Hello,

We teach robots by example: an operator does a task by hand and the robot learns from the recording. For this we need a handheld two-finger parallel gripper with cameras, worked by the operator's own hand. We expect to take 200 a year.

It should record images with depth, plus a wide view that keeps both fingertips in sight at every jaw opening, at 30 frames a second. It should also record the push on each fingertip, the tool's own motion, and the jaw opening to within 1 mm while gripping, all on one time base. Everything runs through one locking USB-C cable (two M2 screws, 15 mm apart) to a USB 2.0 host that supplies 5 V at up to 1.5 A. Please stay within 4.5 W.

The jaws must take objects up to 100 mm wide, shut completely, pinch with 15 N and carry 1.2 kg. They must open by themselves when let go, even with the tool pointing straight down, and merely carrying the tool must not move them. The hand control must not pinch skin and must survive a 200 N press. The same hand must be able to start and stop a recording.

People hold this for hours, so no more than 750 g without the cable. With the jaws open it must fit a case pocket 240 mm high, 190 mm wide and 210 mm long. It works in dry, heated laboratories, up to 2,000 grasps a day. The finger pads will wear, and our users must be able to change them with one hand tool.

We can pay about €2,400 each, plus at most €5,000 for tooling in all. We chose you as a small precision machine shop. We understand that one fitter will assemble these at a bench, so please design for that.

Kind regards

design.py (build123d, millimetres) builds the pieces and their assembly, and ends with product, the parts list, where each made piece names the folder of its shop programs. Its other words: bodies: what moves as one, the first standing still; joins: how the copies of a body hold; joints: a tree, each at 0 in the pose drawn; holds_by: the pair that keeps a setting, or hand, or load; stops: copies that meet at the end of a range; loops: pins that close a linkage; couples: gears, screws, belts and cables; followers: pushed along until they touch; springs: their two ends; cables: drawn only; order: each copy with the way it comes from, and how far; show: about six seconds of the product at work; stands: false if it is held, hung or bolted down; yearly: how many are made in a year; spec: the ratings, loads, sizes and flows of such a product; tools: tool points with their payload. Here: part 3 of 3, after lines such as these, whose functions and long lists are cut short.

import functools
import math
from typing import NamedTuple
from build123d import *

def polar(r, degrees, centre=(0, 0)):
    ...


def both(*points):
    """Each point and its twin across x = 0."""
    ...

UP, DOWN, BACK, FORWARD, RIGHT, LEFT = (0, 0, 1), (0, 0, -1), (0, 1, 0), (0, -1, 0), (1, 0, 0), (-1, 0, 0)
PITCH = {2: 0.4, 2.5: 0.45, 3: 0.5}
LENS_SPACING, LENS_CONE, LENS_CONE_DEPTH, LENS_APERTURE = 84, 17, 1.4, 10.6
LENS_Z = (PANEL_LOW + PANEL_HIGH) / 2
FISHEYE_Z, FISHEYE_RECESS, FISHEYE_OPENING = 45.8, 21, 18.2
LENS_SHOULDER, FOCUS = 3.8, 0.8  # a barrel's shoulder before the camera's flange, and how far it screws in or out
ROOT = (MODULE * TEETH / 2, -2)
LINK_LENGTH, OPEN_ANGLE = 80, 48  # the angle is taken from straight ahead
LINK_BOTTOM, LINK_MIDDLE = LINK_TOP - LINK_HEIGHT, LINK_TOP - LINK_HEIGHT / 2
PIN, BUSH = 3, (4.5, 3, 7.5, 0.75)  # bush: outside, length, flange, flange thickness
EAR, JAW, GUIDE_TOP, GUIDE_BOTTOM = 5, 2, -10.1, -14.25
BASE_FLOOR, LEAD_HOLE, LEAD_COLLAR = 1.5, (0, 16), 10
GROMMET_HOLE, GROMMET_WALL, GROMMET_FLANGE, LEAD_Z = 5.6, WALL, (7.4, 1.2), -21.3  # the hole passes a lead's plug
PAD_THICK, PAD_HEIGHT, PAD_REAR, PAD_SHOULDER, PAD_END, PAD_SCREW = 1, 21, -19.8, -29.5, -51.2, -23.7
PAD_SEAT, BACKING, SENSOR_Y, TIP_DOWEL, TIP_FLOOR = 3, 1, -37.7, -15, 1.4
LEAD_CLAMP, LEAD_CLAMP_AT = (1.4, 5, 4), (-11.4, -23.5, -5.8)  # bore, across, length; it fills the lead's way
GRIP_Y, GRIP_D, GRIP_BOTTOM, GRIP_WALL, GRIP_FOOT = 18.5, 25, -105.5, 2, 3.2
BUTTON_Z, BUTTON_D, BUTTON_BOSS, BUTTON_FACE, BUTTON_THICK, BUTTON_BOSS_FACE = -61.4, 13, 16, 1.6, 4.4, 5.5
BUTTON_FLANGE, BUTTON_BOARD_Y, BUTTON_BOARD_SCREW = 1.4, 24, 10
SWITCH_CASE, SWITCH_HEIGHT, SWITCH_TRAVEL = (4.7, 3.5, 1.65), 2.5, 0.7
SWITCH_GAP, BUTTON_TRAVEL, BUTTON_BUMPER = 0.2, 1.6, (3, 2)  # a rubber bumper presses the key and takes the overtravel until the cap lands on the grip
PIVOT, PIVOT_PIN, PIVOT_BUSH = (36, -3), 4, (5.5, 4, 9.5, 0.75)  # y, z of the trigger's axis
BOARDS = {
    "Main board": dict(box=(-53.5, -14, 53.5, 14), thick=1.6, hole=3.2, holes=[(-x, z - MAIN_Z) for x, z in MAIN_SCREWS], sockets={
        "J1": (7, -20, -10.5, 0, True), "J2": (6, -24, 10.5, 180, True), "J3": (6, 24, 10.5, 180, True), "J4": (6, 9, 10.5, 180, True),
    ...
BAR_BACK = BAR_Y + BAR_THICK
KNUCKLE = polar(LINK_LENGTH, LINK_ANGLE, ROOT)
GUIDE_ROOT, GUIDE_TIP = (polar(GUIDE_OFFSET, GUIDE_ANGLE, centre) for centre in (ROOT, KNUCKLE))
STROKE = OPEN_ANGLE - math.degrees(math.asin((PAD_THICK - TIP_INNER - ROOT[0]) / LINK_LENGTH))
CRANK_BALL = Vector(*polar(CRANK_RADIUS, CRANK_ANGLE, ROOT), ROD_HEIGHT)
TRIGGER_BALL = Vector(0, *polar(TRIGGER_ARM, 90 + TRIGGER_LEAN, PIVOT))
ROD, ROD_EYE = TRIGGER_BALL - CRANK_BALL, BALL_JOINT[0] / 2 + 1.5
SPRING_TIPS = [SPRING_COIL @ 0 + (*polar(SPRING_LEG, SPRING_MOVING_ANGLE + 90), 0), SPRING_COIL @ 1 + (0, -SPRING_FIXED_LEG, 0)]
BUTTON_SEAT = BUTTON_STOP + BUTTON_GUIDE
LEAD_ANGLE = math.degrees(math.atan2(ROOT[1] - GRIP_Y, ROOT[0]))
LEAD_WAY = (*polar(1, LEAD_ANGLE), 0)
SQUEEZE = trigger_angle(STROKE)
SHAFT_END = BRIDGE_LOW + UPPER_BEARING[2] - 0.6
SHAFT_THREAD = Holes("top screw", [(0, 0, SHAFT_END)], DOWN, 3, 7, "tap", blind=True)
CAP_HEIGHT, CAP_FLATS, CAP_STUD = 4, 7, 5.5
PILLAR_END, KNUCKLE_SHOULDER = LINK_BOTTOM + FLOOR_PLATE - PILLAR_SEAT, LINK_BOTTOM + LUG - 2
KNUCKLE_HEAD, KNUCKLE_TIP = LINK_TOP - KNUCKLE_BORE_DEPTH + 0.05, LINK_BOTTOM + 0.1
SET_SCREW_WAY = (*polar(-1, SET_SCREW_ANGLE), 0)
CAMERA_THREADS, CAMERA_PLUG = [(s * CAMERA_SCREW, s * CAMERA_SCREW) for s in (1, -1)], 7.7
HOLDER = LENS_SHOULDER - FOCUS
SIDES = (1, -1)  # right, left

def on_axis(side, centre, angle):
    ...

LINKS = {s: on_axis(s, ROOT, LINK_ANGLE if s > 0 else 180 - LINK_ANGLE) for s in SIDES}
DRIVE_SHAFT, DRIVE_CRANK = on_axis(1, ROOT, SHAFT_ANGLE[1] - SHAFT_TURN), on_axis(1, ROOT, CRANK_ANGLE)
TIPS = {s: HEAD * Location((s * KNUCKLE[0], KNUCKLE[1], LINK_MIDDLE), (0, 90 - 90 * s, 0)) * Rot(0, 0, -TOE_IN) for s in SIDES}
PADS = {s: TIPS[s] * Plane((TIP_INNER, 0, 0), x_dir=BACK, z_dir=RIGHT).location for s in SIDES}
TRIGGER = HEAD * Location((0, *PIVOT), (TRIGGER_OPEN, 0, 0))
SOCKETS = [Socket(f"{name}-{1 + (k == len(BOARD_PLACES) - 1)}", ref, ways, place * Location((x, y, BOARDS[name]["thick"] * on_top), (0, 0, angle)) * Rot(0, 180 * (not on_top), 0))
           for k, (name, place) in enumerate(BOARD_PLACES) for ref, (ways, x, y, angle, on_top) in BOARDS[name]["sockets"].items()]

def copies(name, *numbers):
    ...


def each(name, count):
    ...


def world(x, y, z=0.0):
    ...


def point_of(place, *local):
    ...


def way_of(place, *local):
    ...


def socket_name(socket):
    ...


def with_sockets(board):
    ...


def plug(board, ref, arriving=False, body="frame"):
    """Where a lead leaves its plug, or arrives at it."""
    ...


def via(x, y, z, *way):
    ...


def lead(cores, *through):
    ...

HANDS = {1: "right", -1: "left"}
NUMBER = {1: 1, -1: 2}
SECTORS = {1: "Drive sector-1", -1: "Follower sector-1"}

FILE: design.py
def link_of(s):
    return f"{HANDS[s].title()} link-1"


def floor_of(s):
    return f"{HANDS[s].title()} link floor-1"


def on_side(s, *names):
    return [f"{name}-{NUMBER[s]}" for name in names]


def several(s, name, count):
    return copies(name, *range(count * (NUMBER[s] - 1) + 1, count * NUMBER[s] + 1))


def tip_lead(s):
    """Gripped in the tip, at the link's root and in the grip's neck. An S inside the link pays out the 8 that the knuckle draws; behind the link it crosses the root's axis, so it only bends there."""
    x, y, z = LEAD_CLAMP_AT
    in_tip = lambda x, y, z: [f"{HANDS[s]} tip", point_of(TIPS[s], x, y, s * z), way_of(TIPS[s], *BACK)]
    in_link = lambda x, y, z: [f"{HANDS[s]} link", point_of(LINKS[s], x, s * y, z), way_of(LINKS[s], *LEFT)]
    in_grip = lambda r: via(*both((*polar(r, LEAD_ANGLE, (0, GRIP_Y)), LEAD_Z))[s < 0], -s * LEAD_WAY[0], -LEAD_WAY[1], 0)
    row = LEAD_HOLE[1] + 1.7 * s
    return lead(4, plug(f"Tactile board-{NUMBER[s]}", "J1", body=f"{HANDS[s]} tip"), in_tip(x, y, z), in_tip(x, y + LEAD_CLAMP[2], z), in_tip(-9, -10.5, -7.1),
                in_link(60, -5.5, -24.5), in_link(45.7, 7, -24.5), in_link(29.5, -6.5, -24), in_link(10, 0, LEAD_Z), in_link(4, 0, LEAD_Z), in_grip(13.5), in_grip(8.5),
                via(0.5 * s, row, -14, *UP), via(-1, row, -2, -0.3, 0, 1), via(-5, row, 8, -0.2, 0, 1), plug("Main board-1", "J7" if s > 0 else "J8", True))


def put(*names, way=None, travel=25):
    return {"put": list(names), **({"from": list(way), "travel": travel} if way else {})}


def board_group(board, way, *more):
    """A board with its sockets, soldered on from that side."""
    return {"group": board, "steps": [put(board), put(*with_sockets(board)[1:], *more, way=way, travel=10)]}


def finger_steps(s):
    along, inward, outward, hand = way_of(LINKS[s], *RIGHT), way_of(TIPS[s], *LEFT), way_of(TIPS[s], *RIGHT), HANDS[s]
    (root_bush, top_bush, bottom_bush), knuckle_bushes = several(s, "Guide bush", 3), several(s, "Knuckle bush", 2)
    return [
        {"group": f"{hand} guide", "steps": [put(*on_side(s, "Guide link")), put(root_bush, bottom_bush, way=DOWN, travel=8), put(top_bush, way=UP, travel=8)]},
        {"group": f"{hand} carrier", "steps": [
            put(*on_side(s, "Tip carrier")), put(knuckle_bushes[0], way=UP, travel=8), put(knuckle_bushes[1], way=DOWN, travel=8), put(f"@{hand} guide", way=[-c for c in along]),
            put(*on_side(s, "Guide pin"), way=UP), put(*on_side(s, "Set screw"), way=way_of(TIPS[s], *(-c for c in SET_SCREW_WAY)), travel=15)]},
        {"group": f"{hand} floor", "steps": [put(floor_of(s)), put(*on_side(s, "Grommet"), way=[-c for c in along], travel=8)]},
        {"group": f"{hand} finger", "steps": [
            put(link_of(s)), put(*on_side(s, "Sector dowel"), way=UP), put(SECTORS[s], way=UP), put(*several(s, "Sector screw", 2), way=UP), put(f"@{hand} carrier", way=DOWN, travel=35),
            put(f"@{hand} floor", way=DOWN), put(*on_side(s, "Knuckle screw"), way=UP, travel=30), put(*several(s, "Floor screw", 2), way=DOWN)]},
        put(*on_side(s, "Root spacer"), way=DOWN), put(f"@{hand} finger", way=DOWN, travel=30), put(*on_side(s, "Root shaft"), way=DOWN, travel=50), put(*on_side(s, "Clip"), way=BACK, travel=7),
        {"group": f"{hand} tip", "steps": [put(*on_side(s, "Tip housing")), put(*on_side(s, "Tip dowel", "Lead clamp"), way=inward)]},
        {"group": f"{hand} pad", "steps": [put(*on_side(s, "Pad backing")), put(*on_side(s, "Pad"), way=inward, travel=8), put(*several(s, "Pad magnet", 2), way=outward, travel=8)]},
        board_group(f"Tactile board-{NUMBER[s]}", outward),
        put(f"@{hand} tip", way=outward), put(f"@Tactile board-{NUMBER[s]}", way=inward), put(f"@{hand} pad", way=inward), put(*on_side(s, "Pad screw"), way=inward),
    ]


def made(material, finish, **words):
    return dict(material=material, finish=finish, **words)


def thread(male, d, start, end, pitch=None):
    return {"male": male, "d": d, "pitch": pitch or PITCH[d], "from": list(start), "to": list(end)}


BLACK, NYLON, STAINLESS = "#2c2d30 anodised aluminium", "#2c2d30 plastic", "stainless steel"
MADE = {
    **{name: made("aluminium 6061-T6", BLACK) for name in ("Base plate", "Head shell", "Front cover", "Camera bar", "Bearing bridge", "Tip housing", "Button cap")},
    **{name: made("aluminium 7075-T6", BLACK) for name in ("Right link", "Left link", "Right link floor", "Left link floor", "Guide link", "Tip carrier", "Drive crank", "Spring crank", "Pull rod", "Trigger")},
    **{name: made("PA12", NYLON) for name in ("Rear cover", "Grip", "Grip back", "Button plunger", "Thumb key")},
    **{name: made("stainless steel 303", STAINLESS) for name in ("Root spacer", "Magnet cap")},
    **{name: made("alloy steel 42CrMo4", "blackened steel") for name in ("Root shaft", "Guide post", "Knuckle screw", "Rod pin")},  # bar quenched and tempered
    **{name: made("steel C45", "blackened steel") for name in ("Drive sector", "Follower sector")},
    **{name: made("FR4", "green plastic") for name in BOARDS},
    "Lens panel": made("PC", NYLON),
    "Lens gasket": made("foam", "black foam"),
    "Pad backing": made("aluminium 5052-H32", "aluminium"),
    "Pad": made("silicone", "#2a2b2d rubber"),
    "Return spring": made("spring steel", "blackened steel"),  # music wire EN 10270-1 DH
    "Button spring": made("stainless steel 304", STAINLESS),
}
MADE["Knuckle screw"]["threads"] = [thread(True, 2.5, (0, 0, KNUCKLE_SHOULDER - 0.8), (0, 0, KNUCKLE_TIP))]
MADE["Magnet cap"]["threads"] = [thread(True, 3, (0, 0, -1), (0, 0, -CAP_STUD))]
MADE["Root shaft"]["threads"] = [thread(False, 3, (0, 0, SHAFT_END), (0, 0, SHAFT_END - SHAFT_THREAD.depth))]
for name in ("Right link floor", "Left link floor"):
    MADE[name]["threads"] = [thread(False, 2.5, (LINK_LENGTH, 0, KNUCKLE_SHOULDER), (LINK_LENGTH, 0, LINK_BOTTOM))]

STANDARD = {
    "Head screw": "ISO10642 M2.5x10", "Bar screw": "ISO4762 M2.5x6", "Camera screw": "ISO10642 M2x8", "Main board screw": "ISO7380 M3x6",
    "USB board screw": "ISO4762 M2.5x6", "Small board screw": "ISO4762 M2x5", "Encoder screw": "ISO4762 M2x10", "Bridge dowel": "ISO2338 3x8", "Bridge screw": "ISO4762 M3x20",
    "Spring pin": "ISO2338 3x6", "Washer": "ISO7089 M3", "Shaft screw": "ISO4762 M3x6", "Sector screw": "ISO4762 M2.5x8", "Sector dowel": "ISO2338 2.5x10",
    "Floor screw": "ISO10642 M2x8", "Clip": "DIN6799 2.3", "Guide pin": "ISO2338 3x12", "Set screw": "ISO4026 M2x10", "Tip dowel": "ISO2338 2.5x8", "Pad screw": "ISO4762 M2x8",
    "Grip screw": "ISO10642 M3x10", "Grip back screw": "ISO4762 M3x8", "Button screw": "ISO4762 M2x6", "Key screw": "ISO10642 M2x6",
    "Head dowel": "ISO2338 2.5x8", "Bar dowel": "ISO2338 2.5x6", "Anchor pin": "ISO2338 3x18",
    "Insert M2": "INSERT M2x4", "Insert M3": "INSERT M3x5", "Encoder magnet": "MAGNET 5x2", "Pad magnet": "MAGNET 3x1",  # the encoder's magnet is magnetised across its diameter
}


def bought(name, material, finish, grams, **words):
    return dict(bought=name, material=material, finish=finish, grams=grams, **words)


LENS_THREAD = [thread(True, 12, (0, 0, LENS_SHOULDER), (0, 0, -3), 0.5)]
BOUGHT = {
    "Cover screw": bought("countersunk screw ISO 7046 M2 x 6", "stainless steel 304", STAINLESS, 0.17, threads=[thread(True, 2, (0, 0, -0.9), (0, 0, -6))]),
    "Camera": bought("USB global shutter camera module 22 x 22, 1600 x 1300, 30 Hz, H.264 encoder on board, 25 Mbit/s, trigger input, 5 V 1.2 W", "PC", "black plastic", 4.5,
                     threads=[thread(False, 12, (0, 0, HOLDER), (0, 0, HOLDER - 8), 0.5), *(thread(False, 2, (x, y, 0), (x, y, -5)) for x, y in CAMERA_THREADS)]),
    "Stereo lens": bought("M12 wide-angle lens, 120 degrees", "aluminium 6061-T6", "black paint", 3, threads=LENS_THREAD),
    "Stereo lens glass": bought("M12 wide-angle lens, 120 degrees", "glass", "#101418 plastic", 0.3),
    "Fisheye lens": bought("M12 fisheye lens, 160 degrees", "aluminium 6061-T6", "#333438 paint", 4, threads=LENS_THREAD),
    "Fisheye lens glass": bought("M12 fisheye lens, 160 degrees", "glass", "#26292d plastic", 0.2),
    "Sensor socket": bought("JST SH socket SM04B-SRSS-TB with keyed plug, 4 ways, 1 A", "PA6", "white plastic", 0.15),
    "Inertial socket": bought("JST SH socket SM05B-SRSS-TB with keyed plug, 5 ways, 1 A", "PA6", "white plastic", 0.17),
    "Data socket": bought("JST SH socket SM06B-SRSS-TB with keyed plug, 6 ways, 1 A a way", "PA6", "white plastic", 0.2),
    "Supply socket": bought("JST SH socket SM07B-SRSS-TB with keyed plug, 7 ways, 1 A a way", "PA6", "white plastic", 0.23),
    "USB-C socket": bought("USB Type-C receptacle, 16 contacts, 5 V 3 A", "stainless steel 304", STAINLESS, 0.7),
    **{name: bought("tactile switch EVQP2, 4.7 x 3.5 x 2.5, 0.7 travel, 15 V 20 mA", "PA6", "black plastic", 0.04) for name in ("Record switch", "Record switch key")},
    "Thermal pad": bought("thermal pad 7 x 6.4 x 1, 3 W/mK", "silicone", "grey rubber", 0.1),
    "Encoder spacer": bought("spacer 2.2 x 4 x 5", "PA6", "white plastic", 0.05),
    **{name: bought(f"hardened dowel pin ISO 8734 {d} x {length}", "bearing steel 100Cr6", "steel", round(0.0062 * d * d * length, 2))
       for name, d, length in (("Stop pin", 3, 12), ("Crank pin", PIN, 10), ("Trigger pin", PIVOT_PIN, 28))},
    "Shim": bought("shim 5 x 8 x 0.3", "stainless steel 304", STAINLESS, 0.07),
    "Grommet": bought("split rubber grommet for a 5.6 hole in a 1.6 wall, grips a 1.5 lead", "rubber", "black rubber", 0.16),
    "Lead clamp": bought("split rubber strain relief 5 x 5 x 4, grips a 1.5 lead", "rubber", "black rubber", 0.11),
    "Button bumper": bought("self-adhesive silicone bumper 3 x 2, 40 Shore A", "silicone", "grey rubber", 0.02),
    "Light pipe": bought("light pipe 1.5 x 18", "acrylic", "clear", 0.04),
    "Trigger bush": bought("flanged polymer bush 4 x 5.5 x 4, flange 9.5 x 0.75", "PA6", "dark grey plastic", 0.12),
    "Stop sleeve": bought("urethane buffer sleeve 2.8 x 7 x 6", "TPU", "black rubber", 0.22),
    **{f"{name} bush": bought("flanged polymer bush 3 x 4.5 x 3, flange 7.5 x 0.75", "PA6", "dark grey plastic", 0.07) for name in ("Guide", "Knuckle")},  # a filled bearing polymer
    **{f"Lower bearing {ring} ring": bought("ball bearing 697ZZ 7 x 17 x 5", "bearing steel 100Cr6", "steel", grams) for ring, grams in (("outer", 3.8), ("inner", 1.4))},
    **{f"Upper bearing {ring} ring": bought("ball bearing 695ZZ 5 x 13 x 4", "bearing steel 100Cr6", "steel", grams) for ring, grams in (("outer", 1.7), ("inner", 0.6))},
    **{f"Ball joint {part}": bought("spherical plain bearing 3 x 10 x 5", "stainless steel 420", "steel", grams) for part, grams in (("ring", 1.3), ("ball", 0.75))},
}

product = {
    "name": "Handheld data acquisition gripper",
    "yearly": 200,
    "pieces": {
        **{name: {"folder": name.lower().replace(" ", "_"), **words} for name, words in MADE.items()},
        **{name: {"bought": size, **({"finish": "blackened steel"} if "screw" in name else {})} for name, size in STANDARD.items()},
        **BOUGHT,
    },
    "bodies": {
        "frame": ["Base plate-1"],
        **{f"{HANDS[s]} link": [
            link_of(s), floor_of(s), SECTORS[s], *several(s, "Sector screw", 2), *several(s, "Floor screw", 2),
            *on_side(s, "Sector dowel", "Knuckle screw", "Root shaft", "Root spacer", "Shim", "Lower bearing inner ring", "Upper bearing inner ring", "Grommet"),
            *(["Drive crank-1", "Crank pin-1", "Ball joint ball-1", "Magnet cap-1", "Encoder magnet-1"] if s > 0 else ["Spring crank-1", "Spring pin-1", "Shaft screw-1", "Washer-1"])] for s in SIDES},
        **{f"{HANDS[s]} guide": [*on_side(s, "Guide link"), *several(s, "Guide bush", 3)] for s in SIDES},
        **{f"{HANDS[s]} tip": [*on_side(s, "Tip carrier", "Guide pin", "Set screw", "Tip housing", "Tip dowel", "Pad backing", "Pad", "Pad screw", "Lead clamp"),
                               *several(s, "Pad magnet", 2), *several(s, "Knuckle bush", 2), *with_sockets(f"Tactile board-{NUMBER[s]}")] for s in SIDES},
        "trigger": ["Trigger-1", "Thumb key-1", *each("Key screw", 2), *each("Trigger bush", 2), "Rod pin-1", "Clip-3", "Ball joint ball-2"],
        "rod": ["Pull rod-1", *each("Ball joint ring", 2)],
        "button": ["Button cap-1", "Button plunger-1", "Insert M2-7", "Button screw-1", "Button bumper-1", "Light pipe-1"],
        "switch key": ["Record switch key-1"],
    },

    # The knuckle screws, set screws, sector screws, shaft screw and magnet cap are set with thread locker.
    "joins": [
        *([f"{lens} glass-{n}", f"{lens}-{n}", "glue"] for lens, n in (("Stereo lens", 1), ("Stereo lens", 2), ("Fisheye lens", 1))),  # each lens is bought as one sealed unit
        *([name, "Camera bar-1", "glue"] for name in each("Lens gasket", 3)), ["Thermal pad-1", "Head shell-1", "glue"],  # both are self-adhesive
        ["Lens panel-1", "Head shell-1", "glue"], *([*on_side(s, name, "Tip housing"), "glue"] for s in SIDES for name in ("Tactile board", "Pad backing")),  # transfer tape, which peels for a change
        ["Encoder magnet-1", "Magnet cap-1", "glue"], *([name, *on_side(s, "Pad"), "glue"] for s in SIDES for name in several(s, "Pad magnet", 2)),
        ["Button bumper-1", "Button plunger-1", "glue"], ["Light pipe-1", "Button plunger-1", "glue"], *([*on_side(s, "Lead clamp", "Tip housing"), "glue"] for s in SIDES),
        *([socket_name(s), s.board, "solder"] for s in SOCKETS), ["USB-C socket-1", "USB board-1", "solder"], ["Record switch-1", "Button board-1", "solder"],
        # The inserts are knurled and melted in with an iron
        *([name, "Rear cover-1", "press"] for name in each("Insert M2", 4)), *([name, "Grip-1", "press"] for name in copies("Insert M2", 5, 6) + each("Insert M3", 6)),
        ["Insert M2-7", "Button plunger-1", "press"],
        ["Trigger pin-1", "Grip-1", "press"], ["Anchor pin-1", "Base plate-1", "press"], ["Crank pin-1", "Drive crank-1", "press"], ["Spring pin-1", "Spring crank-1", "press"],
        *([name, "Pull rod-1", "press"] for name in each("Ball joint ring", 2)),
        *([name, "Base plate-1", "press"] for s in SIDES for name in on_side(s, "Lower bearing outer ring", "Guide post", "Stop pin", "Bridge dowel", "Head dowel")),
        *([name, "Camera bar-1", "press"] for name in each("Bar dowel", 2)),
        *([*on_side(s, "Upper bearing outer ring"), "Bearing bridge-1", "press"] for s in SIDES),
        *([*on_side(s, *pair), "press"] for s in SIDES for pair in (("Stop sleeve", "Stop pin"), ("Tip dowel", "Tip housing"))),
        *([*on_side(s, "Sector dowel"), link_of(s), "press"] for s in SIDES),
        # The bushes are sold oversize for an H7 hole and are drawn as fitted and sized with a mandrel
        *([name, "Trigger-1", "press"] for name in each("Trigger bush", 2)),
        *([name, *on_side(s, "Guide link"), "press"] for s in SIDES for name in several(s, "Guide bush", 3)),
        *([name, *on_side(s, "Tip carrier"), "press"] for s in SIDES for name in several(s, "Knuckle bush", 2)),
        *([*on_side(s, "Pad", "Pad backing"), "overmould"] for s in SIDES),
    ],
    "joints": [
        {"name": "trigger", "type": "hinge", "on": "frame", "moves": "trigger", "at": world(0, *PIVOT), "axis": LEFT, "range": [0, SQUEEZE], "holds_by": "hand"},
        {"name": "rod", "type": "ball", "on": "trigger", "moves": "rod", "at": world(*TRIGGER_BALL), "axis": list(ROD.normalized())},
        *({"name": f"{HANDS[s]} root", "type": "hinge", "on": "frame", "moves": f"{HANDS[s]} link", "at": world(s * ROOT[0], ROOT[1]), "axis": [0, 0, -s], "range": [0, STROKE]} for s in SIDES),
        *({"name": f"{HANDS[s]} knuckle", "type": "hinge", "on": f"{HANDS[s]} link", "moves": f"{HANDS[s]} tip", "at": world(s * KNUCKLE[0], KNUCKLE[1], LINK_MIDDLE), "axis": [0, 0, s], "range": [0, STROKE]} for s in SIDES),
        *({"name": f"{HANDS[s]} guide", "type": "hinge", "on": "frame", "moves": f"{HANDS[s]} guide", "at": world(s * GUIDE_ROOT[0], GUIDE_ROOT[1], GUIDE_BOTTOM + 1), "axis": [0, 0, -s], "range": [0, STROKE]} for s in SIDES),
        {"name": "button", "type": "slide", "on": "frame", "moves": "button", "at": world(0, BUTTON_SEAT - 1, BUTTON_Z), "axis": BACK, "range": [0, BUTTON_TRAVEL]},
        {"name": "switch", "type": "slide", "on": "frame", "moves": "switch key", "at": world(0, BUTTON_BOARD_Y - 1.3, BUTTON_Z), "axis": BACK, "range": [0, SWITCH_TRAVEL]},
    ],
    "followers": [{"joint": "switch", "between": ["Record switch key-1", "Button bumper-1"], "toward": -1}],
    "loops": [
        {"between": ["rod", "right link"], "type": "ball", "at": world(*CRANK_BALL), "axis": UP},
        *({"between": [f"{HANDS[s]} guide", f"{HANDS[s]} tip"], "at": world(s * GUIDE_TIP[0], GUIDE_TIP[1], LINK_MIDDLE), "axis": UP} for s in SIDES),
    ],
    "couples": [{"follows": "left root", "drive": "right root", "ratio": 1, "between": [SECTORS[-1], SECTORS[1]]}],
    "stops": [
        *({"joint": "trigger", "at": end, "between": [SECTORS[s], *on_side(s, "Stop sleeve")]} for end in (0, SQUEEZE) for s in SIDES),
        {"joint": "button", "at": 0, "between": ["Button plunger-1", "Grip-1"]}, {"joint": "button", "at": BUTTON_TRAVEL, "between": ["Button cap-1", "Grip-1"]},
        {"joint": "switch", "at": SWITCH_TRAVEL, "between": ["Record switch key-1", "Record switch-1"]},
    ],
    "springs": [
        {"copy": "Return spring-1", "from": ["frame", point_of(on_axis(-1, ROOT, 0), *SPRING_TIPS[1])], "to": ["left link", point_of(on_axis(-1, ROOT, 0), *SPRING_TIPS[0])]},
        {"copy": "Button spring-1", "from": ["frame", world(0, BUTTON_BOARD_Y, BUTTON_Z)], "to": ["button", world(0, BUTTON_SEAT + BUTTON_FLANGE, BUTTON_Z)]},
    ],
    # Rails: 5 V, 1.5 A at most, from the USB-C socket through a resettable fuse on the USB board to the main board (J1); 3.3 V, 0.1 A, from the main board's regulator.
    # The supply lead alone has seven ways (screen, two of 5 V, the host's pair, two of ground), so it can't be swapped with a camera's six.
    # On 5 V, each on a port of the hub with a shared trigger line: right camera (J2), left camera (J3), fisheye camera (J4), 0.24 A each.
    # Each camera encodes its own stream and reserves 1024 bytes a microframe: the three take 3072 of the 6000 that USB 2.0 allows.
    # On 3.3 V, at the controller: inertial board (J5) and encoder board (J6) on I2C1, right tactile board (J7) on I2C2, left one (J8) on I2C3, button and light (J9).
    # The timer that triggers the cameras also stamps the inertial sensor's data-ready line. A press of the button counts only while the encoder reads the jaws open.
    # There is no motor, brake or stop circuit: letting go of the trigger opens the jaws.
    "cables": [
        lead(7, plug("USB board-1", "J2"), plug("Main board-1", "J1", True)),
        *(lead(6, via(s * (LENS_SPACING / 2 - 4), BAR_BACK + CAMERA_PLUG, LENS_Z, -s, 0, 0), plug("Main board-1", ref, True)) for s, ref in ((1, "J2"), (-1, "J3"))),
        lead(6, via(0, BAR_BACK + CAMERA_PLUG, FISHEYE_Z + 4, *UP), via(-9, 15, 73, *UP), via(-9, 17.4, 78.7, 0, 1, 1), via(-9, 23.1, 81, *BACK), via(-9, 28.8, 78.7, 0, 1, -1), plug("Main board-1", "J4", True)),
        lead(5, plug("Inertial board-1", "J1"), via(10, 14.2, 85, 1, 1.1, -0.3), via(12, 21.5, 82.5, -0.1, 1, -0.4), plug("Main board-1", "J5", True)),
        lead(4, plug("Encoder board-1", "J1"), via(-4.5, 7.5, 26, *BACK), via(-2, 21, 29, 0, 1, 0.5), plug("Main board-1", "J6", True)),
        lead(4, plug("Button board-1", "J1"), via(-5.5, 27, -54.8, -1, -0.3, 0.2), via(-8.3, 22.5, -53.5, 0, -1, 0.2), via(-6, 13, -51, 0.5, -0.8, 0.4), via(-1.5, 9.4, -43, 0.1, 0, 1), via(-1, 9.5, -33, *UP),
             via(-2, LEAD_HOLE[1], -14, *UP), via(-2.8, LEAD_HOLE[1], -2, -0.3, 0, 1), via(-7, LEAD_HOLE[1], 8, -0.2, 0, 1), plug("Main board-1", "J9", True)),
        *(tip_lead(s) for s in SIDES),
    ],
    "order": [
        put("Base plate-1"),
        *(put(*on_side(s, "Lower bearing outer ring", "Lower bearing inner ring"), way=UP) for s in SIDES),
        put(*each("Guide post", 2), *each("Bridge dowel", 2), *each("Head dowel", 2), "Anchor pin-1", way=UP), put(*each("Stop pin", 2), way=DOWN), put(*each("Stop sleeve", 2), way=DOWN),
        *(step for s in SIDES for step in finger_steps(s)),
        {"group": "plunger", "steps": [put("Button plunger-1"), put("Insert M2-7", "Light pipe-1", way=FORWARD), put("Button bumper-1", way=BACK)]},
        {"group": "Button board-1", "steps": [*board_group("Button board-1", BACK)["steps"], put("Record switch-1", "Record switch key-1", way=FORWARD, travel=10)]},
        {"group": "trigger", "steps": [
            put("Trigger-1"), put("Trigger bush-1", way=RIGHT, travel=8), put("Trigger bush-2", way=LEFT, travel=8), put("Thumb key-1", way=way_of(TRIGGER, *DOWN), travel=35),
            put(*each("Key screw", 2), way=way_of(TRIGGER, *BACK), travel=10)]},
        {"group": "grip", "steps": [
            put("Grip-1"), put(*each("Insert M3", 4), way=UP), put(*copies("Insert M3", 5, 6), *copies("Insert M2", 5, 6), way=BACK),
            *(put(name, way=way, travel=8) for name, way in zip(copies("Grommet", 3, 4), both(LEAD_WAY))), put("@plunger", way=BACK, travel=50),
            put("Button cap-1", way=FORWARD), put("Button screw-1", way=FORWARD), put("Button spring-1", way=BACK), put("@Button board-1", way=BACK),
            put(*copies("Small board screw", 3, 4), way=BACK), put("@trigger", way=BACK, travel=40), put("Trigger pin-1", way=RIGHT, travel=35),
            put("Grip back-1", way=BACK), put(*each("Grip back screw", 2), way=BACK)]},
        put("@grip", way=DOWN, travel=30), put(*each("Grip screw", 4), way=UP),
        {"group": "spring crank", "steps": [put("Spring crank-1"), put("Spring pin-1", way=UP)]},
        {"group": "rod", "steps": [
            put("Pull rod-1"), put("Ball joint ring-1", "Ball joint ball-1", way=UP), put("Ball joint ring-2", "Ball joint ball-2", way=LEFT),
            put("Drive crank-1", way=way_of(DRIVE_CRANK, -1, 0, 0), travel=15), put("Crank pin-1", way=UP)]},
        put("@spring crank", "@rod", way=UP), put("Rod pin-1", way=RIGHT, travel=18), put("Clip-3", way=UP, travel=7), put("Return spring-1", way=UP), put(*each("Shim", 2), way=UP),
        {"group": "bridge", "steps": [put("Bearing bridge-1"), *(put(*on_side(s, "Upper bearing outer ring", "Upper bearing inner ring"), way=DOWN) for s in SIDES)]},
        put("@bridge", way=UP), put(*each("Bridge screw", 4), "Washer-1", "Magnet cap-1", way=UP), put("Shaft screw-1", "Encoder magnet-1", *each("Encoder spacer", 2), way=UP),
        board_group("Encoder board-1", UP), put("@Encoder board-1", way=UP), put(*each("Encoder screw", 2), way=UP),
        board_group("Inertial board-1", BACK), board_group("Main board-1", BACK), board_group("USB board-1", FORWARD, "USB-C socket-1"),
        {"group": "cameras", "steps": [
            put("Camera bar-1"), put(*each("Bar dowel", 2), way=BACK), put(*each("Camera", 3), "@Inertial board-1", way=BACK), put(*each("Camera screw", 6), way=FORWARD), put(*each("Small board screw", 2), way=BACK),
            *(put(f"Stereo lens-{n}", f"Stereo lens glass-{n}", way=FORWARD) for n in (1, 2)), put("Fisheye lens-1", "Fisheye lens glass-1", way=FORWARD), put(*each("Lens gasket", 3), way=FORWARD)]},
        {"group": "head", "steps": [
            put("Head shell-1"), put("@cameras", way=BACK, travel=60), put("Thermal pad-1", way=BACK, travel=50), put(*each("Bar screw", 3), way=BACK, travel=50),
            put("@Main board-1", way=BACK, travel=30), put(*each("Main board screw", 4), way=BACK, travel=30),
            {"put": ["@USB board-1"], "path": [[-5, 0, 0], [0, 25, 0]]}, put(*each("USB board screw", 2), way=BACK)]},
        put("@head", way=UP, travel=40), put(*each("Head screw", 4), way=DOWN, travel=12),
        put("Front cover-1", way=FORWARD, travel=50), put("Head screw-5", way=DOWN, travel=12), put("Lens panel-1", way=FORWARD),
        {"group": "rear cover", "steps": [put("Rear cover-1"), put(*copies("Insert M2", 1, 3), way=RIGHT), put(*copies("Insert M2", 2, 4), way=LEFT)]},
        put("@rear cover", way=BACK, travel=35), put(*copies("Cover screw", 1, 3, 5, 7), way=RIGHT), put(*copies("Cover screw", 2, 4, 6, 8), way=LEFT),
    ],
    "show": [
        {"move": {"button": BUTTON_TRAVEL}, "seconds": 0.3}, {"move": {"button": 0}, "seconds": 0.3},
        {"move": {"trigger": SQUEEZE}, "seconds": 1.5}, {"move": {"trigger": 0.3 * SQUEEZE}, "seconds": 1}, {"move": {"trigger": 0.75 * SQUEEZE}, "seconds": 1}, {"move": {"trigger": 0}, "seconds": 1.3},
        {"move": {"button": BUTTON_TRAVEL}, "seconds": 0.3}, {"move": {"button": 0}, "seconds": 0.3},
    ],
    "tools": [{"on": "Pad-1", "at": point_of(PADS[1], SENSOR_Y, 0, -PAD_THICK), "payload_kg": 1.2}],
    "stands": False,
    "spec": {
        "grams": 600,
        "volts": 5, "watts": 4.5,
        "work": [{"drive": "trigger", "by": "finger", "out": "right root", "travel": STROKE, "newtons": 15 * 2 * LINK_LENGTH}],  # a pinch of 15 N
        "loads": [{"joint": "trigger", "newtons": 200}],
    },
}
